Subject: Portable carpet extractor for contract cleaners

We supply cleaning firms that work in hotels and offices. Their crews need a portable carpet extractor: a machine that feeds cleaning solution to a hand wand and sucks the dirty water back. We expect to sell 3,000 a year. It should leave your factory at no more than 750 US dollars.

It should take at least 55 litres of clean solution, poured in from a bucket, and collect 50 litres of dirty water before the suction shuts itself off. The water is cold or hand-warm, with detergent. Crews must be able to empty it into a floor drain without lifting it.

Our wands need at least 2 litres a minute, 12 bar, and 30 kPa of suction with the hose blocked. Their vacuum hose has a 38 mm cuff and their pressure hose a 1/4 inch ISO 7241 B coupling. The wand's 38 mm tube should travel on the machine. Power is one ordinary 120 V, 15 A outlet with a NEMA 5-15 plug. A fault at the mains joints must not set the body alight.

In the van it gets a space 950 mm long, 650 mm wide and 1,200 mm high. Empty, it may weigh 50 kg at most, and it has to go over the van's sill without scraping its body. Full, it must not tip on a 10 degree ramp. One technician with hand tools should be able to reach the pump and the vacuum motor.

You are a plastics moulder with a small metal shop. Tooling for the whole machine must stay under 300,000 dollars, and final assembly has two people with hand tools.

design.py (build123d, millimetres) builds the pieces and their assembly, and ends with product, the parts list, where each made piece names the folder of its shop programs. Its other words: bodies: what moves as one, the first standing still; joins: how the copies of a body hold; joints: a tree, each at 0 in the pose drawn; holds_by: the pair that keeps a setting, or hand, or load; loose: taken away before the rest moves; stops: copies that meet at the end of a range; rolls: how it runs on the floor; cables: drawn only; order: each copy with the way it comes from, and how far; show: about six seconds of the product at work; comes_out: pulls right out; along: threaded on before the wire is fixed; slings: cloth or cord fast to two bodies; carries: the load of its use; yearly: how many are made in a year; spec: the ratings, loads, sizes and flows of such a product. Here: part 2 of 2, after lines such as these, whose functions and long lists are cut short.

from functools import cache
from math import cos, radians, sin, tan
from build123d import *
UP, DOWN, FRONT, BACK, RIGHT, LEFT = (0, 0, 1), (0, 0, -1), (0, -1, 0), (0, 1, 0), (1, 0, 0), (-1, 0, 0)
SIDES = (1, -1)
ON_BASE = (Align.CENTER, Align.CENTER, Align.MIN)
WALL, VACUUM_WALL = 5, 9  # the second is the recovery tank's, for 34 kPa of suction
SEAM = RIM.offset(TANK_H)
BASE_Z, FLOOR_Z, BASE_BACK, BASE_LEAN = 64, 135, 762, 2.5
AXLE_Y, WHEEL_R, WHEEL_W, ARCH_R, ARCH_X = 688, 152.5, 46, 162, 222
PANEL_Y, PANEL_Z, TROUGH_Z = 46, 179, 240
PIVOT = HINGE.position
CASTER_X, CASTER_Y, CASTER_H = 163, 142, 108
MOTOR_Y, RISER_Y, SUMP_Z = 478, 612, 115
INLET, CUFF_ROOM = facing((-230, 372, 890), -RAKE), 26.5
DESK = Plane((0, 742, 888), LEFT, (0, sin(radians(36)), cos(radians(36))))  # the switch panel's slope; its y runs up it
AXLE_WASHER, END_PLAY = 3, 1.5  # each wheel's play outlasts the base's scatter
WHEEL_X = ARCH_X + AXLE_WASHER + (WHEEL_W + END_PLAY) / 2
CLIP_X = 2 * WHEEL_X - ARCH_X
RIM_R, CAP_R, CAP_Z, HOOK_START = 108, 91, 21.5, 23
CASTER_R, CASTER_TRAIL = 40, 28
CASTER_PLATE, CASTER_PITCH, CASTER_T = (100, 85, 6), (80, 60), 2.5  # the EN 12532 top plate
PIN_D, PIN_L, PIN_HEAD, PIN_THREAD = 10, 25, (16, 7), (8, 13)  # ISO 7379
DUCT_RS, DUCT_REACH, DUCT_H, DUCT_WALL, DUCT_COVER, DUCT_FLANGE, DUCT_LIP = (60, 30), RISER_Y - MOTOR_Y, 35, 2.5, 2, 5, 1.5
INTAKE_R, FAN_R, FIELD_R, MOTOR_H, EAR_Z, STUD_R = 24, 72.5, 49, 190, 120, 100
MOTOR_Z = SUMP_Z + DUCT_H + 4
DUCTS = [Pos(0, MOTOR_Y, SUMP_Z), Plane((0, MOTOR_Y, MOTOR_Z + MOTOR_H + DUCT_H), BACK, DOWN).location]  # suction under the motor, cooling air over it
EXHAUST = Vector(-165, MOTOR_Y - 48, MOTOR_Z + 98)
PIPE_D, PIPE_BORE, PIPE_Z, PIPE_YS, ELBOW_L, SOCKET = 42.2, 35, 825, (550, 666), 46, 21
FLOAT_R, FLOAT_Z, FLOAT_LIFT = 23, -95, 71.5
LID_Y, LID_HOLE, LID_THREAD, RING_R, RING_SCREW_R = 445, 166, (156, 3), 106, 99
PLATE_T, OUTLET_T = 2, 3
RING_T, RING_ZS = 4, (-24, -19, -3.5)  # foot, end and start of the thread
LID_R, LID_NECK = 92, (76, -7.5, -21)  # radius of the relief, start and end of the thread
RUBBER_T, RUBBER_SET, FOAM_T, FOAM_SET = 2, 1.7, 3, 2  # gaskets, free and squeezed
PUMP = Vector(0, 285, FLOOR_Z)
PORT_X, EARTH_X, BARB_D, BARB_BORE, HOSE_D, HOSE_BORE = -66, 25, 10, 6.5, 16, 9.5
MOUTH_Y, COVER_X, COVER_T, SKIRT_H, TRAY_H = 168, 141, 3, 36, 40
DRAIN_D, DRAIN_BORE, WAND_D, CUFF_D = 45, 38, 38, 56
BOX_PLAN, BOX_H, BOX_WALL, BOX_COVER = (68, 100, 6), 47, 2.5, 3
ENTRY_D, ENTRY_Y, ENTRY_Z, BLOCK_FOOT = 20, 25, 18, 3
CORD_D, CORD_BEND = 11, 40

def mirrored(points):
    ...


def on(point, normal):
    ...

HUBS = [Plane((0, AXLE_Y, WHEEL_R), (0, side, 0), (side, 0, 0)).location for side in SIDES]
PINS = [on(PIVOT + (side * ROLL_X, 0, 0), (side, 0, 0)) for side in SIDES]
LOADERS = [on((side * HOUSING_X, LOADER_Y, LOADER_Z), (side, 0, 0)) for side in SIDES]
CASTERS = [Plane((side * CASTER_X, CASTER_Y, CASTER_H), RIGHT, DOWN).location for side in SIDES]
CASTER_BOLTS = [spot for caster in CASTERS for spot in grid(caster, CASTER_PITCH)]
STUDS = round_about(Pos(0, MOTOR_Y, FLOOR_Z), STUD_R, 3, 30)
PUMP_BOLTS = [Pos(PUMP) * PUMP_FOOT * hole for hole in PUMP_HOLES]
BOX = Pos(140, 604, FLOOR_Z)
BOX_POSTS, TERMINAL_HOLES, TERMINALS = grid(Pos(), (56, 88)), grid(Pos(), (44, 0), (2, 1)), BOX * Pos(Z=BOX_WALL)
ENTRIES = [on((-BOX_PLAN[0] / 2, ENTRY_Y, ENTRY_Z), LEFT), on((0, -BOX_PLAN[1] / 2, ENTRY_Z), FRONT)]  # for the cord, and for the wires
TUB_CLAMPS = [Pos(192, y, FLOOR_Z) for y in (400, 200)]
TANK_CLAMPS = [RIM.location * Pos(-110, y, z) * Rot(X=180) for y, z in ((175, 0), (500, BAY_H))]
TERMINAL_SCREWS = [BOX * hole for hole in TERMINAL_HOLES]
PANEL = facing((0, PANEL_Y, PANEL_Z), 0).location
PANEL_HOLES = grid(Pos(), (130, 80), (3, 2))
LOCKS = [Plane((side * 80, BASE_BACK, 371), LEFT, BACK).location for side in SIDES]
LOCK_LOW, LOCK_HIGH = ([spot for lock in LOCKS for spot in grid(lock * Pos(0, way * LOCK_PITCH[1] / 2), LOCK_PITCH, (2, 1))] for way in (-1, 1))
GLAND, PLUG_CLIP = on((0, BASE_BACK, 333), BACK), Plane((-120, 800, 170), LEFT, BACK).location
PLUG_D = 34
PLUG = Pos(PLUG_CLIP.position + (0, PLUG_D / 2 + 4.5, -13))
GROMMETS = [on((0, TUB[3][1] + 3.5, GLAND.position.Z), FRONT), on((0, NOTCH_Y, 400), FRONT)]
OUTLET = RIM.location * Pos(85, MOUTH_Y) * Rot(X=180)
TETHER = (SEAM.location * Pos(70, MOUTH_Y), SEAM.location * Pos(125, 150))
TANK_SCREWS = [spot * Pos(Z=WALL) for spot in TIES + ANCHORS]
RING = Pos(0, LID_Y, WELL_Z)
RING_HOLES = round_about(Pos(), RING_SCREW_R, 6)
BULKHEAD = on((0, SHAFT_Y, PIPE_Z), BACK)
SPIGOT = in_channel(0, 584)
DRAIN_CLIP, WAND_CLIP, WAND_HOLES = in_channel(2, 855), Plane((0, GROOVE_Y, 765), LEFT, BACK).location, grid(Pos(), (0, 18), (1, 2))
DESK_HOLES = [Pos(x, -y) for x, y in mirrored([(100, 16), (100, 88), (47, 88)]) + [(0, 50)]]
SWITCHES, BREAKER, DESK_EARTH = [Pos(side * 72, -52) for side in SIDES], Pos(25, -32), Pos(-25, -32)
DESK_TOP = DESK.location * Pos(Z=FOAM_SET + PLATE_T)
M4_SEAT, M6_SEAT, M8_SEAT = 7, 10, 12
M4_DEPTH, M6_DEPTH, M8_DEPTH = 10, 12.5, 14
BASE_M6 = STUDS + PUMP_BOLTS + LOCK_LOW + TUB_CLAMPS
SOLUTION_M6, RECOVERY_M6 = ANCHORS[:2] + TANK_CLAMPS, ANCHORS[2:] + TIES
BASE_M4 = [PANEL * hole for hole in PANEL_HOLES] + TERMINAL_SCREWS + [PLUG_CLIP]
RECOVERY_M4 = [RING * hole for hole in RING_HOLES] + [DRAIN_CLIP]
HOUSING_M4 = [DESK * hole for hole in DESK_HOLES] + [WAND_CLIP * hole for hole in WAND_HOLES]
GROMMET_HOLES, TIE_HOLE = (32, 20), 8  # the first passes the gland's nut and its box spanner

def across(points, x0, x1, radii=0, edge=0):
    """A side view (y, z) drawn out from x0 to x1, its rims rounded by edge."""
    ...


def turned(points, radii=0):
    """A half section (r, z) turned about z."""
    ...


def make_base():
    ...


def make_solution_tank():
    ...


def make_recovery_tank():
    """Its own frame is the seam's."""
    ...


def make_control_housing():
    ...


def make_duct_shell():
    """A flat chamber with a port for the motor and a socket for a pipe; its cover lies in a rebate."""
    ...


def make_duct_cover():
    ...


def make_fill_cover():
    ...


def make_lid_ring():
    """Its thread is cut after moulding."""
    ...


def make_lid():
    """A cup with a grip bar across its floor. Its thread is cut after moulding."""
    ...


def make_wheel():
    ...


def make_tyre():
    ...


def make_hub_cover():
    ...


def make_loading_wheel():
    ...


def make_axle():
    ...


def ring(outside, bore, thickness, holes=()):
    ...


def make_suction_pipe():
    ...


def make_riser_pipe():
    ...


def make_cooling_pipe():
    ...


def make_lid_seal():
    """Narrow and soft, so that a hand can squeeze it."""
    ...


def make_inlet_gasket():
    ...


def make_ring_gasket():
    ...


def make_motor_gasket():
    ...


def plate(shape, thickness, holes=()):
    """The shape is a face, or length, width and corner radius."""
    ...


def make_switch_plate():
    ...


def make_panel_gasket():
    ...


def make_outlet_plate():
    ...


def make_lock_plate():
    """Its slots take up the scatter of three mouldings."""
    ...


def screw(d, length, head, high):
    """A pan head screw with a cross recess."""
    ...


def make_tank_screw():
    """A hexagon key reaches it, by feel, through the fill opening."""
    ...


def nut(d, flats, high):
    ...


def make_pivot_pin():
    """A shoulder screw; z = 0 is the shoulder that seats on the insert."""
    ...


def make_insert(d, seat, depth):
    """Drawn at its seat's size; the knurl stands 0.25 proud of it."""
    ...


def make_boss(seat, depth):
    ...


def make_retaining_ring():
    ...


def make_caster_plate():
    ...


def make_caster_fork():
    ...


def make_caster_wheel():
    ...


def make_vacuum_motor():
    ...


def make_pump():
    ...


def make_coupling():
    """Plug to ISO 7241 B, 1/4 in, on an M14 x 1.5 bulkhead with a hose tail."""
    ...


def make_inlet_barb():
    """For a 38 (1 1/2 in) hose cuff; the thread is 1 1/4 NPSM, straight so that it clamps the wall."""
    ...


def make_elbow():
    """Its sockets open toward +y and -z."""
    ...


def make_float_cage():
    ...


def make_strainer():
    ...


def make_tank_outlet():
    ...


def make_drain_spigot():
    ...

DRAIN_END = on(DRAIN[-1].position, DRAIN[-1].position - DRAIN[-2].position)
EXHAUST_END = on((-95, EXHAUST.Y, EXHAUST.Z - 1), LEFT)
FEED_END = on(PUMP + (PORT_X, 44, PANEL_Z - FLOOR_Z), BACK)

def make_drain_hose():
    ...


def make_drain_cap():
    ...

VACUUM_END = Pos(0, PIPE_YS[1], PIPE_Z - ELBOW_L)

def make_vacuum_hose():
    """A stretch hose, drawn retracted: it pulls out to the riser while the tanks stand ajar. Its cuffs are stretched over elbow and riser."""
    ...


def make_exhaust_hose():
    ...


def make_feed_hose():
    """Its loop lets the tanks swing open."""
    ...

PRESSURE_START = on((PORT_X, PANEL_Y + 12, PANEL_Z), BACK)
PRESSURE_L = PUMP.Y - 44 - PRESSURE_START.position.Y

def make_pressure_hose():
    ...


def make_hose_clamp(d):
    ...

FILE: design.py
def make_spring_clip(d, width, holes=(Pos(),)):
    r, centre, throat = d / 2, d / 2 + 4.5, 0.38 * d
    with BuildPart() as part:
        with BuildSketch(Plane.XZ):
            for grow, mode in ((0.7, Mode.ADD), (0, Mode.SUBTRACT)):
                with Locations((0, centre)):
                    Circle(r + grow, mode=mode)
                with Locations((0, 0.7 - grow)):
                    Rectangle(9 + 2 * grow, 10, align=(Align.CENTER, Align.MIN), mode=mode)
                with Locations((0, centre + throat - 8)):
                    Polygon(*mirrored([(throat + grow, 0), (throat + 0.5 + grow, 5), (throat + 4 + grow, 9.9 - grow)]), align=None, mode=mode)
            with Locations((0, centre + throat)):
                Rectangle(60, 20, align=(Align.CENTER, Align.MIN), mode=Mode.SUBTRACT)
        extrude(amount=width / 2, both=True)
        with Locations(*holes):
            Cylinder(2.2, 4, mode=Mode.SUBTRACT)
    return part.part

def make_grommet(bore, hole, wall):
    r = hole / 2 + 0.2
    return turned([(bore / 2, 2), (r + 2, 2), (r + 2, 0), (r, 0), (r, -wall), (r + 1.5, -wall), (r, -wall - 3), (bore / 2, -wall - 3)])


def make_gland():
    with BuildPart() as part:
        add(turned([(5.5, -12), (10, -12), (10, 0), (11, 0), (11, 22), (8, 26), (5.5, 26)]))
        add([nut(20, 24, 4), Pos(Z=9) * nut(20, 24, 10)])
    return part.part


CLAMP_BORES = (9, 7)  # they grip seven wires, and four


def eye(bore):
    return Pos(-14, 0, bore / 2 + 1.5)


def make_cable_clamp(bore):
    with BuildPart() as part:
        add(plate((26, 14, 2), 1.5, [([Pos(5, 0)], 6.6)]).moved(Pos(-5, 0)))
        add(eye(bore) * Rot(X=90) * Pos(Z=-6) * ring(bore + 2.6, bore, 12))
    return part.part


def make_plug():
    """NEMA 5-15P."""
    with BuildPart() as part:
        add(turned([(0, 0), (PLUG_D / 2, 0), (PLUG_D / 2, 28), (8, 55), (0, 55)], [0, 3, 10, 0, 0]))
        with Locations((6.35, 3, -8), (-6.35, 3, -8)):
            Box(1.5, 6.4, 16)
        with Locations((0, -9, -9)):
            Cylinder(2.4, 18)
    return part.part


def make_terminal_block():
    with BuildPart() as part:
        add(plate((54, 20, 1), BLOCK_FOOT, [(TERMINAL_HOLES, 4.5)]))
        Box(34, 20, 18, align=ON_BASE)
    return part.part


def box_room(play=0):
    """The plan inside the wiring box's walls and corner posts."""
    with BuildSketch() as sketch:
        RectangleRounded(*BOX_PLAN)
        offset(amount=-BOX_WALL - play)
        with Locations(*BOX_POSTS):
            Circle(BOX_PLAN[2] + play, mode=Mode.SUBTRACT)
    return sketch.sketch.face()


def make_wiring_box():
    """Each corner post has an M4 brass insert for the cover."""
    with BuildPart() as part:
        add(plate(BOX_PLAN, BOX_H, [(TERMINAL_HOLES, 4.5)]))
        extrude(Pos(Z=BOX_WALL) * box_room(), BOX_H, dir=UP, mode=Mode.SUBTRACT)
        with Locations(*[post * Pos(Z=BOX_H) for post in BOX_POSTS]):
            Cylinder(2, 24, mode=Mode.SUBTRACT)
        with Locations(*ENTRIES):
            Cylinder(ENTRY_D / 2, 4 * BOX_WALL, mode=Mode.SUBTRACT)
    return part.part


def make_box_cover():
    """A lip locates it in the box."""
    with BuildPart() as part:
        add(plate(BOX_PLAN, BOX_COVER, [(BOX_POSTS, 4.5)]))
        extrude(box_room(0.3) - box_room(1.8), 2, dir=DOWN)
    return part.part


def make_switch_body():
    with BuildPart() as part:
        Box(26, 34, 2, align=ON_BASE)
        with Locations((0, 0, -12)):
            Box(22, 30, 24)
        Box(18, 27, 16, mode=Mode.SUBTRACT)
    return part.part


def make_rocker():
    with BuildPart() as part:
        add(across([(-11, -4), (11, -4), (12, 6), (0, 4.5), (-12, 6)], -8.7, 8.7))
        Cylinder(1.5, 18, rotation=(0, 90, 0))
    return part.part


def make_breaker():
    with BuildPart() as part:
        with Locations((0, 0, -15)):
            Box(28, 14, 30)
        add(turned([(0, 0), (5, 0), (5, 9), (3, 9), (3, 13), (0, 13)]))
    return part.part


if __name__ == "__main__":
    m6x12, m6x16, m4x8, m4x12 = screw(6, 12, 12, 4.6), make_tank_screw(), screw(4, 8, 8, 3.1), screw(4, 12, 8, 3.1)
    washer, wide_washer, axle_washer, m6_nut, m4_nut = ring(12, 6.4, 1.6), ring(18, 6.4, 1.6), ring(30, 17, AXLE_WASHER), nut(6, 10, 7), nut(4, 7, 5)
    m4_insert, m6_insert, m8_insert = make_insert(4, M4_SEAT, M4_DEPTH), make_insert(6, M6_SEAT, M6_DEPTH), make_insert(8, M8_SEAT, M8_DEPTH)
    m6_boss, m8_boss, stud = make_boss(M6_SEAT, M6_DEPTH), make_boss(M8_SEAT, M8_DEPTH), turned([(0, -160), (2.4, -160), (3, -159.4), (3, 0), (0, 0)])
    wheel, tyre, hub_cover, loading_wheel, pin, retaining_ring = make_wheel(), make_tyre(), make_hub_cover(), make_loading_wheel(), make_pivot_pin(), make_retaining_ring()
    caster_plate, caster_fork, caster_wheel, lock_plate, elbow = make_caster_plate(), make_caster_fork(), make_caster_wheel(), make_lock_plate(), make_elbow()
    switch_body, rocker, loom_clamp, duct_shell, duct_cover = make_switch_body(), make_rocker(), make_cable_clamp(CLAMP_BORES[1]), make_duct_shell(), make_duct_cover()
    box_grommet, m8x16, m8_washer = make_grommet(CORD_D, ENTRY_D, BOX_WALL), screw(8, 16, 16, 6), ring(16, 8.4, 1.6)
    ring_top, ear_top = RING * Pos(Z=FOAM_SET + RING_T), Pos(Z=MOTOR_Z + EAR_Z - FLOOR_Z)
    earths = [PANEL * Pos(EARTH_X, 0, OUTLET_T), DESK_TOP * DESK_EARTH]
    float_top = Pos(0, PIPE_YS[0], PIPE_Z - ELBOW_L)
    assembly = Compound(children=[
        Pos() * make_base(),  # Base-1
        Pos() * make_solution_tank(),  # Solution tank-1
        SEAM.location * make_recovery_tank(),  # Recovery tank-1
        Pos() * make_control_housing(),  # Control housing-1
        *[spot * m6_boss for spot in SOLUTION_M6 + RECOVERY_M6],  # Boss
        *[spot * m8_boss for spot in PINS + LOADERS],  # Pin boss
        *[spot * m6_insert for spot in BASE_M6 + LOCK_HIGH + SOLUTION_M6 + RECOVERY_M6],  # Insert
        *[spot * m4_insert for spot in BASE_M4 + RECOVERY_M4 + HOUSING_M4],  # Small insert
        *[spot * m8_insert for spot in PINS + LOADERS],  # Pin insert
        *[spot * pin for spot in PINS + LOADERS],  # Pivot pin
        *[spot * Pos(Z=PIN_L / 2) * loading_wheel for spot in LOADERS],  # Loading wheel
        HUBS[0] * make_axle(),  # Axle-1
        *[hub * Pos(Z=x) * axle_washer for x in (ARCH_X, CLIP_X - AXLE_WASHER) for hub in HUBS],  # Axle washer
        *[hub * Pos(Z=CLIP_X) * retaining_ring for hub in HUBS],  # Retaining ring
        *[hub * Pos(Z=WHEEL_X) * wheel for hub in HUBS],  # Wheel
        *[hub * Pos(Z=WHEEL_X) * tyre for hub in HUBS],  # Tyre
        *[hub * Pos(Z=WHEEL_X + CAP_Z) * hub_cover for hub in HUBS],  # Hub cover
        *[spot * caster_plate for spot in CASTERS],  # Caster plate
        *[spot * caster_fork for spot in CASTERS],  # Caster fork
        *[spot * on((0, CASTER_TRAIL, CASTER_H - CASTER_R), RIGHT) * caster_wheel for spot in CASTERS],  # Caster wheel
        *[spot * m8_insert for spot in CASTER_BOLTS],  # Caster insert
        *[spot * Pos(Z=CASTER_T) * m8_washer for spot in CASTER_BOLTS],  # Caster washer
        *[spot * Pos(Z=CASTER_T + 1.6) * m8x16 for spot in CASTER_BOLTS],  # Caster screw
        *[spot * Pos(Z=z) * m6x12 for spots, z in ((PUMP_BOLTS, 3), (LOCK_LOW + LOCK_HIGH, PLATE_T), (TUB_CLAMPS + TANK_CLAMPS, 1.5)) for spot in spots],  # Screw
        *[spot * duct_shell for spot in DUCTS],  # Duct shell
        *[spot * duct_cover for spot in DUCTS],  # Duct cover
        DUCTS[0] * Pos(0, DUCT_REACH, DUCT_H) * make_riser_pipe(),  # Riser pipe-1
        DUCTS[1] * Pos(0, DUCT_REACH, DUCT_H) * make_cooling_pipe(),  # Cooling pipe-1
        DUCTS[0] * Pos(Z=DUCT_H - 1) * make_motor_gasket(),  # Motor gasket-1
        Pos(0, MOTOR_Y, MOTOR_Z) * make_vacuum_motor(),  # Vacuum motor-1
        *[spot * Pos(Z=149) * stud for spot in STUDS],  # Stud
        *[spot * ear_top * washer for spot in STUDS],  # Washer
        *[spot * ear_top * Pos(Z=1.6) * m6_nut for spot in STUDS],  # Motor nut
        Pos() * make_exhaust_hose(),  # Exhaust hose-1
        EXHAUST_END * Pos(Z=4) * make_hose_clamp(50),  # Exhaust clamp-1
        Pos(PUMP) * make_pump(),  # Pump-1
        Pos() * make_feed_hose(),  # Feed hose-1
        FEED_END * Pos(Z=4) * make_hose_clamp(HOSE_D),  # Feed clamp-1
        PRESSURE_START * make_pressure_hose(),  # Pressure hose-1
        PRESSURE_START * Pos(Z=PRESSURE_L - 13) * make_hose_clamp(HOSE_D),  # Pressure clamp-1
        PANEL * make_outlet_plate(),  # Outlet plate-1
        PANEL * Pos(PORT_X, 0, OUTLET_T) * make_coupling(),  # Coupling-1
        PANEL * Pos(PORT_X, 0, -7) * nut(14, 21, 7),  # Coupling nut-1
        *[spot * m4x12 for spot in earths],  # Earth screw
        *[spot * Pos(Z=-t) * Rot(X=180) * m4_nut for spot, t in zip(earths, (OUTLET_T, PLATE_T))],  # Earth nut
        *[PANEL * hole * Pos(Z=OUTLET_T) * m4x12 for hole in PANEL_HOLES],  # Panel screw

        *[spot * Pos(Z=BOX_WALL + BLOCK_FOOT) * m4x12 for spot in TERMINAL_SCREWS],  # Panel screw
        *[ring_top * hole * m4x12 for hole in RING_HOLES],  # Panel screw
        *[DESK_TOP * hole * m4x12 for hole in DESK_HOLES],  # Panel screw
        *[BOX * post * Pos(Z=BOX_H + BOX_COVER) * m4x12 for post in BOX_POSTS],  # Panel screw

        *[spot * Pos(Z=0.7) * m4x8 for spot in [PLUG_CLIP, DRAIN_CLIP] + HOUSING_M4[-2:]],  # Clip screw
        PLUG_CLIP * make_spring_clip(PLUG_D, 20),  # Plug clip-1
        TUB_CLAMPS[0] * make_cable_clamp(CLAMP_BORES[0]),  # Cable clamp-1
        *[spot * loom_clamp for spot in TUB_CLAMPS[1:] + TANK_CLAMPS],  # Loom clamp
        BOX * make_wiring_box(),  # Wiring box-1
        BOX * Pos(Z=BOX_H) * make_box_cover(),  # Box cover-1
        *[BOX * entry * box_grommet for entry in ENTRIES],  # Box grommet
        TERMINALS * make_terminal_block(),  # Terminal block-1
        GLAND * make_gland(),  # Gland-1
        GLAND * Pos(Z=-WALL - 4) * nut(20, 24, 4),  # Gland nut-1
        GROMMETS[0] * make_grommet(CORD_D, GROMMET_HOLES[0], WALL),  # Cord grommet-1
        GROMMETS[1] * make_grommet(9, GROMMET_HOLES[1], WALL),  # Loom grommet-1
        PLUG * make_plug(),  # Plug-1
        OUTLET * make_tank_outlet(),  # Tank outlet-1
        OUTLET * Pos(Z=-9) * Rot(X=180) * make_strainer(),  # Strainer-1
        SEAM.location * make_fill_cover(),  # Fill cover-1
        *[spot * wide_washer for spot in TANK_SCREWS],  # Tank washer
        *[spot * Pos(Z=1.6) * m6x16 for spot in TANK_SCREWS],  # Tank screw
        *[spot * lock_plate for spot in LOCKS],  # Lock plate
        RING * Pos(Z=(FOAM_SET - FOAM_T) / 2) * make_ring_gasket(),  # Ring gasket-1
        RING * Pos(Z=FOAM_SET) * make_lid_ring(),  # Lid ring-1
        ring_top * make_lid_seal(),  # Lid seal-1
        ring_top * Pos(Z=FOAM_SET) * make_lid(),  # Lid-1
        INLET.location * Pos(Z=RUBBER_SET - RUBBER_T) * make_inlet_gasket(),  # Inlet gasket-1
        INLET.location * Pos(Z=RUBBER_SET) * make_inlet_barb(),  # Inlet barb-1
        INLET.location * Pos(Z=-VACUUM_WALL - ELBOW_L) * Rot(X=90) * Rot(Y=180) * elbow,  # Inlet elbow-1
        BULKHEAD * make_grommet(PIPE_D - 2, 52, VACUUM_WALL),  # Pipe seal-1
        on((0, PIPE_YS[0] + ELBOW_L - SOCKET, PIPE_Z), BACK) * make_suction_pipe(),  # Suction pipe-1
        *[Location((0, y, PIPE_Z), (0, 0, turn)) * elbow for y, turn in zip(PIPE_YS, (0, 180))],  # Elbow
        float_top * make_float_cage(),  # Float cage-1
        float_top * Pos(Z=FLOAT_Z) * Solid.make_sphere(FLOAT_R),  # Float-1
        Pos() * make_vacuum_hose(),  # Vacuum hose-1
        VACUUM_END * Pos(Z=5) * make_hose_clamp(CUFF_D),  # Vacuum clamp-1
        SPIGOT * make_drain_spigot(),  # Drain spigot-1
        Pos() * make_drain_hose(),  # Drain hose-1
        SPIGOT * Pos(Z=14) * Rot(Z=-90) * make_hose_clamp(DRAIN_D),  # Drain clamp-1
        DRAIN_END * make_drain_cap(),  # Drain cap-1
        DRAIN_CLIP * make_spring_clip(DRAIN_D, 32),  # Drain clip-1
        WAND_CLIP * make_spring_clip(WAND_D, 32, WAND_HOLES),  # Wand clip-1
        DESK.location * Pos(Z=(FOAM_SET - FOAM_T) / 2) * make_panel_gasket(),  # Panel gasket-1
        DESK_TOP * Pos(Z=-PLATE_T) * make_switch_plate(),  # Switch plate-1
        *[DESK_TOP * spot * switch_body for spot in SWITCHES],  # Switch
        *[DESK_TOP * spot * Rot(X=-10) * rocker for spot in SWITCHES],  # Rocker
        DESK_TOP * BREAKER * Pos(Z=-PLATE_T) * make_breaker(),  # Breaker-1
        DESK_TOP * BREAKER * nut(10, 16, 5),  # Breaker nut-1
    ])


def ids(name, first=1, last=None):
    return [f"{name}-{n}" for n in range(first, (last or first) + 1)]


def one(*names):
    return [f"{name}-1" for name in names]


def at(place):
    return [round(v, 2) for v in (place.position if isinstance(place, Location) else place)]


def out(place):
    return [round(v, 5) for v in Plane(place).z_dir]


def put(copies, way=None, travel=40, **more):
    return {"put": copies, **({"from": out(way) if isinstance(way, Location) else way, "travel": travel} if way else {}), **more}


def each(name, first, places, travel=40):
    return [put(ids(name, first + n), place, travel) for n, place in enumerate(places)]


def group(name, *steps):
    return {"group": name, "steps": list(steps)}


def made(folder, material, finish, **more):
    return {"folder": folder, "material": material, "finish": finish, **more}


def bought(name, material, finish, **more):
    return {"bought": name, "material": material, "finish": finish, **more}


def stainless(name, **more):
    return bought(name, "stainless steel 304", "stainless steel", **more)


def thread(male, d, pitch, start, end):
    ends = [[0, 0, end] if isinstance(end, (int, float)) else at(end) for end in (start, end)]
    return [{"male": male, "d": d, "pitch": pitch, "from": ends[0], "to": ends[1]}]


def hinge(name, parent, place, axis, **more):
    return {"name": name, "type": "hinge", "on": parent, "moves": name, "at": at(place), "axis": axis, **more}


def cable(d, colour, *points):
    """Points are (body, place, way); without a way, the cable runs through each toward the next."""
    spots = [Vector(at(point[1])) for point in points]
    ways = [point[2] if point[2:] else (spots[min(n + 1, len(spots) - 1)] - spots[max(n - 1, 0)]).normalized() for n, point in enumerate(points)]
    return {"d": d, "finish": f"{colour} rubber", "through": [[point[0], at(spot), at(way)] for point, spot, way in zip(points, spots, ways)]}


def laid(body, radius, *corners):
    """Points along straights that are joined by arcs of one radius."""
    path = Wire(FilletPolyline(*[Vector(at(corner)) for corner in corners], radius=radius).edges())
    marks = [(edge, t) for edge in path.order_edges() for t in ((0, 0.25, 0.5, 0.75) if edge.geom_type == GeomType.CIRCLE else (0,))] + [(path, 1)]
    return [(body, line @ t, line % t) for line, t in marks]


def pole(n, side, away=0):
    """Live, neutral and earth at the terminal block."""
    return TERMINALS * Pos(11 * (n - 1), (10 + away) * side, 10)


def from_pole(n):
    """Out of the wiring box through its grommet."""
    return [("base", spot, FRONT) for spot in (pole(n, -1), *[BOX * ENTRIES[1] * Pos(Z=z) for z in (-8, 4)])]


def through(body, clamp, bore, way=1):
    return [(body, clamp * eye(bore) * Pos(Y=way * y), -way * Plane(clamp).y_dir) for y in (20, 0, -20)]


def loom(n):
    """From the tub, in a loop that lets the tanks swing open, along their underside and up the control housing."""
    x = 3 * n - 4.5
    slack = [(160, 138, 180 + x), (40, 132, 205 + x), (-140, 132, 205 + x), (-185, 135, 245 + x), (-140, 135, 290 + x)]
    rising = [(x - 112, 560, 338), (x - 60, 590, 335), (x - 36, 620, 350), (x - 25, 655, 385), (x / 2, 685, 400), (x / 2, 712, 402), (x, 732, 422), (x, 738, 470), (x, 745, 760)]
    front, rear = (through("body", clamp, CLAMP_BORES[1]) for clamp in TANK_CLAMPS)
    return [*through("base", TUB_CLAMPS[1], CLAMP_BORES[1]), *[("base", point) for point in slack], *front, ("body", (x - 124, 250, 318)), *rear, *[("body", point) for point in rising]]


def under(spot, x, depth):
    return "body", DESK_TOP * spot * Pos(x, 0, -depth)


def brush(side):
    return "base", (5 * side, MOTOR_Y + 62, MOTOR_Z + 160)


def pump_lead(y):
    return "base", PUMP + (140, y, PANEL_Z - FLOOR_Z)


CORD_END = BOX * ENTRIES[0] * Pos(Z=-8)
CORD = [PLUG * Pos(Z=55), (PLUG.position.X, PLUG.position.Y, GLAND.position.Z), GLAND * Pos(Z=72), (0, CORD_END.position.Y, GLAND.position.Z),
        *[Pos(-50, 0, z) * CORD_END for z in (150, 0)], CORD_END]
TO_MOTOR = [("base", (138, 532, 162)), ("base", (130, 530, 182)), ("base", (112, 545, 215))]
ALONG_TUB = [("base", (160, 522, 152)), ("base", (174, 480, 150)), *through("base", TUB_CLAMPS[0], CLAMP_BORES[0])]
SWING = 132  # the floor, which the brow then meets, is the stop; a hand lowers the tanks to it
UNLOCKED = {f"lock screw {n}": 4680 for n in range(1, 5)}
GREY, DARK, BLACK = "#8b9096 plastic", "#5d636a plastic", "black plastic"
CASTER = "swivel plate caster 80 mm, 60 kg, plate 100 x 85"
SEAM_UP = out(SEAM.location)
product = {
    "name": "Portable carpet extractor",
    "yearly": 3000,
    # Foam is closed-cell EPDM in the gaskets and microcellular polyurethane in the tyres; the drain hose is corrugated
    "pieces": {
        "Base": made("base", "HDPE", GREY), "Solution tank": made("solution_tank", "HDPE", GREY), "Recovery tank": made("recovery_tank", "HDPE", GREY),
        "Control housing": made("control_housing", "HDPE", GREY), "Duct shell": made("duct_shell", "ABS", BLACK), "Duct cover": made("duct_cover", "ABS", BLACK),
        "Fill cover": made("fill_cover", "PP", GREY),
        "Lid ring": made("lid_ring", "ABS", DARK, threads=thread(False, *LID_THREAD, *RING_ZS[1:])), "Lid": made("lid", "SAN", "clear", threads=thread(True, *LID_THREAD, *LID_NECK[1:])),
        "Wheel": made("wheel", "PP", DARK), "Tyre": made("tyre", "foam", "#3a3c3f rubber"), "Hub cover": made("hub_cover", "PP", GREY), "Loading wheel": made("loading_wheel", "PP", BLACK),
        "Axle": made("axle", "free-cutting steel 11SMnPb30", "zinc steel"),
        "Suction pipe": made("suction_pipe", "PVC", "white plastic"), "Riser pipe": made("riser_pipe", "PVC", "white plastic"), "Cooling pipe": made("cooling_pipe", "PVC", "white plastic"),
        "Lid seal": made("lid_seal", "foam", "black rubber"), "Inlet gasket": made("inlet_gasket", "rubber EPDM", "black rubber"),
        "Ring gasket": made("ring_gasket", "foam", "black rubber"), "Motor gasket": made("motor_gasket", "foam", "black rubber"), "Panel gasket": made("panel_gasket", "foam", "black rubber"),
        "Outlet plate": made("outlet_plate", "aluminium 5052-H32", "aluminium"), "Switch plate": made("switch_plate", "aluminium 5052-H32", "aluminium"),
        "Lock plate": made("lock_plate", "stainless steel 304", "stainless steel"),
        "Screw": stainless("ISO7045 M6x12, with thread lock"), "Tank screw": stainless("ISO4762 M6x16, with thread lock"),
        "Panel screw": stainless("ISO7045 M4x12, with nylon locking patch"), "Clip screw": stainless("ISO7045 M4x8, with nylon locking patch"),
        "Earth screw": stainless("ISO7045 M4x12"), "Earth nut": stainless("ISO10511 M4"), "Tank washer": stainless("wide washer ISO 7093, 6.4 x 18 x 1.6"),
        "Washer": {"bought": "ISO7089 M6"}, "Stud": {"bought": "ROD M6x160, with thread lock"}, "Motor nut": {"bought": "ISO7040 M6"},
        "Axle washer": {"bought": "ISO7089 M16"}, "Retaining ring": {"bought": "DIN6799 12"},
        "Coupling nut": {"bought": "ISO4035 M14x1.5, with thread lock"}, "Breaker nut": {"bought": "ISO4035 M10x0.75"},
        "Small insert": bought("closed-end knurled heat-set insert M4, 7 x 11.5", "brass", "brass", threads=thread(False, 4, 0.7, 0, -M4_DEPTH)),
        "Insert": bought("closed-end knurled heat-set insert M6, 10 x 14", "brass", "brass", threads=thread(False, 6, 1, 0, -M6_DEPTH)),
        **{f"{name} insert": bought("closed-end knurled heat-set insert M8, 12 x 15.5", "brass", "brass", threads=thread(False, 8, 1.25, 0, -M8_DEPTH)) for name in ("Pin", "Caster")},
        "Boss": bought("spin-weld blind boss 20 mm", "HDPE", GREY), "Pin boss": bought("spin-weld blind boss 24 mm", "HDPE", GREY),
        "Pivot pin": stainless("shoulder screw ISO 7379 10 x 25, M8, with thread lock", threads=thread(True, PIN_THREAD[0], 1.25, -PIN_THREAD[1], 0)),
        "Caster plate": bought(CASTER, "steel", "zinc steel"), "Caster fork": bought(CASTER, "steel", "zinc steel"),
        "Caster wheel": bought(CASTER, "PP", DARK), "Caster screw": stainless("ISO7045 M8x16, with thread lock"), "Caster washer": stainless("ISO7089 M8"),
        "Vacuum motor": bought("three-stage tangential bypass vacuum motor 145 mm, 120 V 1200 W, with cooling fan and thermal cut-out", "steel", "zinc steel", grams=3100),
        "Pump": bought("diaphragm pump 120 V 190 W, 15 bar, 2.4 l/min, with bypass and thermal cut-out", "steel", "black paint", grams=2700),
        "Coupling": bought("quick coupling plug ISO 7241 B 1/4 in with poppet, bulkhead", "brass", "brass", threads=thread(True, 14, 1.5, 0, -13)),
        "Inlet barb": bought("hose barb 38 mm x 1 1/4 NPSM", "PVC", DARK, threads=thread(True, PIPE_D, 2.2, 0, -26)),
        "Inlet elbow": bought("PVC elbow 1 1/4 NPSM female", "PVC", "white plastic", threads=thread(False, PIPE_D, 2.2, (0, ELBOW_L, 0), (0, ELBOW_L - SOCKET, 0))),
        "Elbow": bought("PVC socket elbow 1 1/4 in", "PVC", "white plastic"), "Pipe seal": bought("tank grommet for 1 1/4 in pipe", "rubber EPDM", "black rubber"),
        "Float cage": bought("ball float shut-off 1 1/4 in", "PVC", "white plastic"), "Float": bought("ball float shut-off 1 1/4 in", "PP", "white plastic", grams=12),
        "Tank outlet": bought("spin-weld fitting 1/4 NPT with 10 mm barb", "HDPE", "white plastic", threads=thread(False, 13.7, 1.41, -9, 0)),
        "Strainer": bought("dome strainer 1/4 NPT, 80 mesh", "PP", "white plastic", threads=thread(True, 13.7, 1.41, 0, -8)),
        "Drain spigot": bought("spin-weld hose spigot 38 mm", "HDPE", GREY),
        "Drain hose": bought("drain hose 38 mm with threaded cuff", "TPE", DARK, threads=thread(True, 42, 3, DRAIN_END, DRAIN_END * Pos(Z=13))),
        "Drain cap": bought("hose cap 42 mm with liner", "PP", DARK, threads=thread(False, 42, 3, 0, 13)),
        "Vacuum hose": bought("self-retracting stretch hose 35 mm, 3:1, wire-reinforced, for 40 kPa of vacuum, with cuffs", "TPE", "black rubber"), "Exhaust hose": bought("hot air hose 44 mm", "silicone", "black rubber"),
        "Feed hose": bought("braided water hose 9.5 mm, one end crimped", "rubber EPDM", "black rubber"), "Pressure hose": bought("pressure hose 9.5 mm, 40 bar, one end crimped", "rubber EPDM", "black rubber"),
        "Feed clamp": stainless("worm hose clamp 16 mm"), "Pressure clamp": stainless("worm hose clamp 16 mm"), "Drain clamp": stainless("worm hose clamp 45 mm"),
        "Exhaust clamp": stainless("worm hose clamp 50 mm"), "Vacuum clamp": stainless("worm hose clamp 56 mm"),
        **{f"{name} clip": bought(f"spring tool clip {d} mm", "stainless spring steel 301", "stainless steel", flexible=True) for name, d in (("Drain", DRAIN_D), ("Wand", WAND_D), ("Plug", PLUG_D))},
        "Gland": bought("cable gland M20 with cord grip", "PA6", BLACK, threads=thread(True, 20, 1.5, 0, -12)),
        "Gland nut": bought("gland lock nut M20 x 1.5", "brass", "brass", threads=thread(False, 20, 1.5, 0, 4)),
        "Cord grommet": bought("cable grommet 32 mm", "rubber EPDM", "black rubber"), "Loom grommet": bought("cable grommet 20 mm", "rubber EPDM", "black rubber"),
        "Cable clamp": bought("cable clamp 9 mm, P-shaped", "PA6", "white plastic"), "Loom clamp": bought("cable clamp 7 mm, P-shaped", "PA6", "white plastic"),
        "Wiring box": bought("flame-retardant enclosure 100 x 68 x 50, with M4 inserts", "PC V0", GREY,
                             threads=[insert for post in BOX_POSTS for insert in thread(False, 4, 0.7, post * Pos(Z=BOX_H), post * Pos(Z=BOX_H - 12))]),
        "Box cover": bought("flame-retardant enclosure cover 100 x 68", "PC V0", GREY), "Box grommet": bought("cable grommet 20 mm, bore 11", "rubber EPDM", "black rubber"),
        "Plug": bought("mains plug NEMA 5-15P, 125 V 15 A, earthed", "PVC", BLACK), "Terminal block": bought("terminal block 3 poles, 300 V 20 A, shrouded", "PA6 V0", "white plastic"),
        "Switch": bought("sealed rocker switch 125 V 20 A", "PA6 V0", BLACK), "Rocker": bought("sealed rocker switch 125 V 20 A", "PA6 V0", BLACK),
        "Breaker": bought("resettable circuit breaker (fuse) 125 V 15 A", "PA6 V0", BLACK, threads=thread(True, 10, 0.75, 0, 9)),
    },
    "bodies": {
        "base": ["Base-1"],
        "body": one("Solution tank", "Recovery tank", "Control housing", "Tank outlet", "Strainer", "Ring gasket", "Lid ring", "Lid seal", "Inlet gasket", "Inlet barb", "Inlet elbow",
                    "Pipe seal", "Suction pipe", "Float cage", "Vacuum hose", "Vacuum clamp", "Drain spigot", "Drain hose", "Drain clamp", "Drain cap", "Drain clip", "Wand clip",
                    "Panel gasket", "Switch plate", "Breaker", "Breaker nut", "Loom grommet")
        + ids("Boss", 1, 8) + ids("Pin boss", 1, 4) + ids("Insert", 14, 25) + ids("Small insert", 10, 25) + ids("Pin insert", 1, 4) + ids("Pivot pin", 1, 4)
        + ids("Tank washer", 1, 6) + ids("Tank screw", 1, 6) + ids("Panel screw", 9, 21) + ids("Clip screw", 2, 4) + ids("Screw", 15, 16)
        + ids("Loom clamp", 2, 3) + ids("Elbow", 1, 2) + ids("Switch", 1, 2) + ["Earth screw-2", "Earth nut-2"],
        "lid": one("Lid"), "fill cover": one("Fill cover"), "float": one("Float"), "vacuum switch": ["Rocker-1"], "pump switch": ["Rocker-2"],
        **{f"lock screw {n}": [f"Screw-{8 + n}"] for n in range(1, 5)},
        **{f"{name} {n}": [f"{piece}-{n}" for piece in pieces] for n in (1, 2) for name, pieces in
           (("wheel", ("Wheel", "Tyre", "Hub cover")), ("swivel", ["Caster fork"]), ("caster", ["Caster wheel"]), ("loading wheel", ["Loading wheel"]))},
    },
    "joins": [[copy, f"{host}-1", how] for host, how, copies in (
        ("Base", "press", ids("Caster insert", 1, 8) + ids("Insert", 1, 13) + ids("Small insert", 1, 9) + one("Cord grommet")), ("Wiring box", "press", ids("Box grommet", 1, 2)),
        ("Solution tank", "weld", ids("Boss", 1, 4) + ids("Pin boss", 1, 2) + one("Tank outlet")),
        ("Recovery tank", "weld", ids("Boss", 5, 8) + one("Drain spigot")), ("Recovery tank", "press", ids("Small insert", 10, 16) + one("Pipe seal")),
        ("Control housing", "weld", ids("Pin boss", 3, 4)), ("Control housing", "press", ids("Insert", 14, 17) + ids("Small insert", 17, 25) + one("Loom grommet"))) for copy in copies]
    + [[insert, boss, "press"] for insert, boss in zip(ids("Insert", 18, 25) + ids("Pin insert", 1, 4), ids("Boss", 1, 8) + ids("Pin boss", 1, 4))]
    + [[f"{a}-{n}", f"{b}-{n}", how] for n in (1, 2) for a, b, how in (("Tyre", "Wheel", "overmould"), ("Hub cover", "Wheel", "snap"), ("Duct cover", "Duct shell", "glue"))]
    + [[f"{a}-{n}", f"{b}-1", how] for n in (1, 2) for a, b, how in (("Switch", "Switch plate", "snap"), ("Elbow", "Suction pipe", "glue"), ("Retaining ring", "Axle", "snap"))]
    + [one(a, b) + [how] for a, b, how in (
        ("Float cage", "Elbow", "glue"), ("Vacuum clamp", "Vacuum hose", "clamp"), ("Drain hose", "Drain clip", "clamp"),
        ("Lid seal", "Lid ring", "glue"), ("Riser pipe", "Duct shell", "glue"), ("Plug", "Plug clip", "clamp"), ("Pressure hose", "Pump", "press"), ("Pressure hose", "Coupling", "crimp"),
        ("Exhaust hose", "Vacuum motor", "press"), ("Exhaust clamp", "Exhaust hose", "clamp"), ("Drain hose", "Drain spigot", "press"), ("Drain clamp", "Drain hose", "clamp"),
        ("Feed hose", "Pump", "press"), ("Feed clamp", "Feed hose", "clamp"), ("Pressure clamp", "Pressure hose", "clamp"))]
    + [["Cooling pipe-1", "Duct shell-2", "glue"], ["Duct shell-2", "Vacuum motor-1", "snap"], ["Vacuum hose-1", "Elbow-2", "press"], ["Feed hose-1", "Tank outlet-1", "crimp"]],
    "slings": [["Feed hose-1", "base", "body"]],  # a hose that bends and is never taut
    "joints": [
        hinge("body", "base", PIVOT, RIGHT, range=[0, SWING], after=UNLOCKED, holds_by="hand"),
        *[{"name": f"lock screw {n}", "type": "screw", "on": "body", "moves": f"lock screw {n}", "at": at(spot), "axis": BACK, "pitch": 1, "range": [0, 4680], "comes_out": True}
          for n, spot in enumerate(LOCK_HIGH, 1)],
        {"name": "lid", "type": "screw", "on": "body", "moves": "lid", "at": at(RING), "axis": UP, "pitch": LID_THREAD[1], "range": [0, 2160], "comes_out": True},
        {"name": "fill cover", "type": "slide", "on": "body", "moves": "fill cover", "at": at(TETHER[0]), "axis": SEAM_UP, "range": [0, 70], "loose": True},
        {"name": "float", "type": "slide", "on": "body", "moves": "float", "at": [0, PIPE_YS[0], PIPE_Z], "axis": UP, "range": [0, FLOAT_LIFT], "holds_by": "load"},
        *[hinge(name, "body", DESK_TOP * spot, LEFT, range=[0, 20], holds_by=[f"Rocker-{n}", f"Switch-{n}"]) for n, (name, spot) in enumerate(zip(("vacuum switch", "pump switch"), SWITCHES), 1)],
        *[joint for n in (0, 1) for joint in (
            hinge(f"wheel {n + 1}", "base", HUBS[n], RIGHT), hinge(f"loading wheel {n + 1}", "body", LOADERS[n], RIGHT), hinge(f"swivel {n + 1}", "base", CASTERS[n], UP),
            hinge(f"caster {n + 1}", f"swivel {n + 1}", CASTERS[n] * Pos(0, CASTER_TRAIL, CASTER_H - CASTER_R), RIGHT))],
    ],

    "stops": [{"joint": "body", "at": 0, "between": one("Solution tank", "Base")}] + [{"joint": "float", "at": end, "between": one("Float", "Float cage")} for end in (0, FLOAT_LIFT)],
    "rolls": {"along": BACK, "wheels": [[f"{name} {n}", f"{piece}-{n}"] for n in (1, 2) for name, piece in (("wheel", "Tyre"), ("caster", "Caster wheel"))]},

    "cables": [
        cable(CORD_D, "black", *laid("base", CORD_BEND, *CORD)),
        *[cable(3, colour, *laid("base", 12, CORD_END, pole(n, 1, 15), pole(n, 1))) for n, colour in enumerate(("black", "white", "green"))],
        cable(3, "black", *from_pole(0), *ALONG_TUB, *loom(0), under(BREAKER, 8, 32)),
        *[cable(3, "black", *laid("body", 12, *[under(*end)[1] for end in ((BREAKER, -8, 32), (BREAKER, -8, 48), (spot, 5, 48), (spot, 5, 24))])) for spot in SWITCHES],
        cable(3, "red", brush(1), ("base", (100, 560, 290)), *ALONG_TUB, *loom(1), under(SWITCHES[0], -5, 24)),
        cable(3, "blue", pump_lead(10), ("base", (160, 330, 175)), ("base", (146, 420, 160), BACK), ("base", (162, 436, 150), RIGHT), *ALONG_TUB[2:], *loom(2), under(SWITCHES[1], -5, 24)),
        cable(3, "white", *from_pole(1), *TO_MOTOR, ("base", (50, 580, 260)), brush(-1)),
        cable(3, "white", *from_pole(1), *ALONG_TUB, pump_lead(-10)),
        cable(3, "green", *from_pole(2), *TO_MOTOR, ("base", (70, 562, 236)), ("base", (FAN_R * 0.5, MOTOR_Y + FAN_R * 0.866, MOTOR_Z + 90))),
        cable(3, "green", *from_pole(2), *ALONG_TUB, pump_lead(0)),
        cable(3, "green", *from_pole(2), *ALONG_TUB, ("base", (150, 200, 160)), ("base", PANEL * Pos(EARTH_X + 25, 0, -100)), ("base", PANEL * Pos(EARTH_X, 0, -75), FRONT), ("base", PANEL * Pos(EARTH_X, 0, -8))),
        cable(3, "green", *from_pole(2), *ALONG_TUB, *loom(3), under(DESK_EARTH, 0, 30), under(DESK_EARTH, 0, 10)),
        cable(2, "grey", ("fill cover", TETHER[0] * Pos(Z=1 - TRAY_H)), ("body", TETHER[0] * Pos(28, -9, -82)), ("body", TETHER[1] * Pos(Z=-3))),
    ],
    # Each tyre is foamed round its wheel in the mould, not pushed on
    # The feed hose's ferrule is crimped with the tanks swung open, and the vacuum hose's cuff is pushed on by hand with them ajar
    "order": [
        put(one("Base")), *each("Caster insert", 1, CASTER_BOLTS), *each("Insert", 1, BASE_M6), *each("Small insert", 1, BASE_M4),
        put(one("Gland nut"), path=[[0, -120, 0], [0, 0, 60]]), put(one("Gland"), BACK), put(one("Cord grommet"), path=[[0, -15, 0], [0, 0, 60]]),
        put(one("Axle"), RIGHT, 560), *each("Axle washer", 1, HUBS, 70),
        *[step for n, hub in enumerate(HUBS, 1) for step in (
            group(f"wheel {n}", put([f"Wheel-{n}"]), put([f"Tyre-{n}"], hub, 50)), put([f"@wheel {n}"], hub, 70), put([f"Axle washer-{n + 2}"], hub),
            put([f"Retaining ring-{n}"], path=[at(-20 * Plane(hub).x_dir), at(30 * Plane(hub).z_dir)]), put([f"Hub cover-{n}"], hub),
            put([f"Caster plate-{n}", f"Caster fork-{n}", f"Caster wheel-{n}"], DOWN, 80))],
        *[group(f"duct {n}", put([f"Duct shell-{n}"]), put([f"Duct cover-{n}"], duct * Rot(X=180)), put(one(pipe), duct)) for n, duct, pipe in zip((1, 2), DUCTS, ("Riser pipe", "Cooling pipe"))],
        put(ids("Caster washer", 1, 8), DOWN, 18), put(ids("Caster screw", 1, 8), DOWN, 18), put(ids("Stud", 1, 3), UP, 260), put(["@duct 1"], UP, 260), put(one("Motor gasket"), UP, 240),
        group("exhaust", put(one("Exhaust hose")), put(one("Exhaust clamp"), RIGHT)),
        group("motor", put(one("Vacuum motor")), put(["@exhaust"], LEFT)), put(["@motor"], UP, 320),
        put(ids("Washer", 1, 3), UP, 120), put(ids("Motor nut", 1, 3), UP, 120), put(["@duct 2"], UP, 340),
        put(one("Pump"), UP, 240), put(ids("Screw", 1, 4), UP, 240),
        group("outlet", put(one("Outlet plate")), put(one("Coupling"), FRONT), put(one("Coupling nut"), BACK), put(one("Pressure hose"), BACK),
              put(one("Pressure clamp"), BACK), put(one("Earth screw"), FRONT), put(one("Earth nut"), BACK)),
        put(["@outlet"], FRONT, 260), put(ids("Panel screw", 1, 6), FRONT, 70),
        group("wiring box", put(one("Wiring box")), *each("Box grommet", 1, ENTRIES)), put(["@wiring box"], UP, 240),
        put(one("Terminal block"), UP, 240), put(one("Cable clamp", "Loom clamp"), UP, 240), put(ids("Panel screw", 7, 8) + ids("Screw", 13, 14), UP, 240),
        put(one("Box cover"), UP, 200), put(ids("Panel screw", 22, 25), UP, 200),
        put(one("Plug clip"), BACK), put(one("Clip screw"), BACK, 60), put(one("Plug"), UP, 60),
        group("feed", put(one("Feed hose")), put(one("Feed clamp"), FRONT)), put(["@feed"], path=[[0, 22, 0], [0, 0, 220]]),
        group("solution tank", put(one("Solution tank")), *each("Boss", 1, SOLUTION_M6, 90), *each("Insert", 18, SOLUTION_M6, 90), *each("Pin boss", 1, PINS), *each("Pin insert", 1, PINS),
              put(ids("Loom clamp", 2, 3), OUTLET, 80), put(ids("Screw", 15, 16), OUTLET, 80), put(one("Tank outlet"), OUTLET), put(one("Strainer"), SEAM_UP, 260)),
        group("suction", put(one("Vacuum hose")), put(one("Vacuum clamp"), UP)),
        group("float", put(["Elbow-1"]), put(one("Float cage", "Float"), DOWN)),
        group("drain", put(one("Drain hose")), put(one("Drain clamp"), [-v for v in out(SPIGOT)]), put(one("Drain cap"), DRAIN_END)),
        group("recovery tank", put(one("Recovery tank")), *each("Boss", 5, RECOVERY_M6, 90), *each("Insert", 22, RECOVERY_M6, 90), *each("Small insert", 10, RECOVERY_M4, 100),
              put(one("Inlet elbow"), path=[[30, 8, -45], [0, 0, -30], [200, 32, 0], [0, 0, 200]]), put(one("Inlet gasket"), INLET.location, 200), put(one("Inlet barb"), INLET.location, 220),
              put(one("Pipe seal"), BACK, 160), put(one("Suction pipe"), BACK, 200), put(["@float"], path=[[0, -115, 0], [0, 0, 300]]), put(["Elbow-2"], BACK, 140),
              put(["@suction"], path=[[0, 0, -25], [0, 200, 0]]), put(one("Ring gasket"), UP, 100), put(one("Lid ring"), UP, 110), put(ids("Panel screw", 9, 14), UP, 100),
              put(one("Drain spigot"), SPIGOT, 150), put(one("Drain clip"), DRAIN_CLIP, 70), put(["Clip screw-2"], DRAIN_CLIP, 90),
              put(["@drain"], path=[at(13 * Plane(SPIGOT).z_dir), [0, -25, 0], [0, -120, 140]])),
        group("panel", put(one("Switch plate")), *[put([f"Switch-{n}", f"Rocker-{n}"], DESK_TOP) for n in (1, 2)], put(one("Breaker"), DESK_TOP * Rot(X=180)), put(one("Breaker nut"), DESK_TOP),
              put(["Earth screw-2"], DESK_TOP), put(["Earth nut-2"], DESK_TOP * Rot(X=180))),
        group("housing", put(one("Control housing")), put(ids("Insert", 14, 17), BACK), *each("Small insert", 17, HOUSING_M4, 50),
              *each("Pin boss", 3, LOADERS), *each("Pin insert", 3, LOADERS), *each("Loading wheel", 1, LOADERS), *each("Pivot pin", 3, LOADERS, 50),
              put(one("Loom grommet"), FRONT), put(one("Wand clip"), BACK, 60), put(ids("Clip screw", 3, 4), BACK, 80),
              put(one("Panel gasket"), DESK_TOP), put(["@panel"], DESK_TOP, 50), put(ids("Panel screw", 15, 21), DESK_TOP)),
        group("body", put(["@solution tank"]), put(["@recovery tank"], path=[at(5 * SEAM.z_dir), [0, 0, 300]]),
              *[put([copy], path=[at(-25 * SEAM.z_dir), at(Vector(-side * 120, 0, 0) + 18 * SEAM.y_dir), at(70 * SEAM.z_dir), [0, -200, 0]])
                for n, side in enumerate(SIDES) for copy in (f"Tank washer-{1 + n}", f"Tank screw-{1 + n}")],
              put(["@housing"], BACK, 160), put(ids("Tank washer", 3, 6), BACK, 120), put(ids("Tank screw", 3, 6), BACK, 140)),
        put(["@body"], UP, 140), *each("Pivot pin", 1, PINS, 100),
        put(ids("Lock plate", 1, 2), BACK, 70), put(ids("Screw", 5, 12), BACK, 70),
        put(one("Lid seal"), UP, 100), put(one("Lid"), UP, 150),
        put(one("Fill cover"), path=[at(55 * SEAM.z_dir), [0, -160, 0]]),
    ],
    "show": [{"move": {"fill cover": 70}, "seconds": 0.7}, {"move": {"fill cover": 0}, "seconds": 0.6}, {"move": {"vacuum switch": 20, "pump switch": 20}, "seconds": 0.4},
             {"move": {"roll": 600, "float": FLOAT_LIFT}, "seconds": 2.2}, {"move": {"vacuum switch": 0, "pump switch": 0, "float": 0}, "seconds": 0.4}, {"move": {"lid": 2160}, "seconds": 1.7}],
    "carries": [{"on": ["Solution tank-1"], "newtons": 560}, {"on": ["Recovery tank-1"], "newtons": 500}],
    "spec": {"size": [840, 582, 1048], "grams": 42000, "volts": 120, "watts": 1390, "flows": [
        {"of": "water", "bar": 15, "in": at(OUTLET * Pos(Z=-6)), "out": at(PANEL * Pos(PORT_X, 0, 8)), "bore": 5},
        {"of": "air", "bar": 0.34, "in": at(INLET.location * Pos(Z=10)), "out": [EXHAUST.X, EXHAUST.Y, BASE_Z + 45], "open": {"float": 0}, "shut": {"float": FLOAT_LIFT}, "bore": 30}]},
}
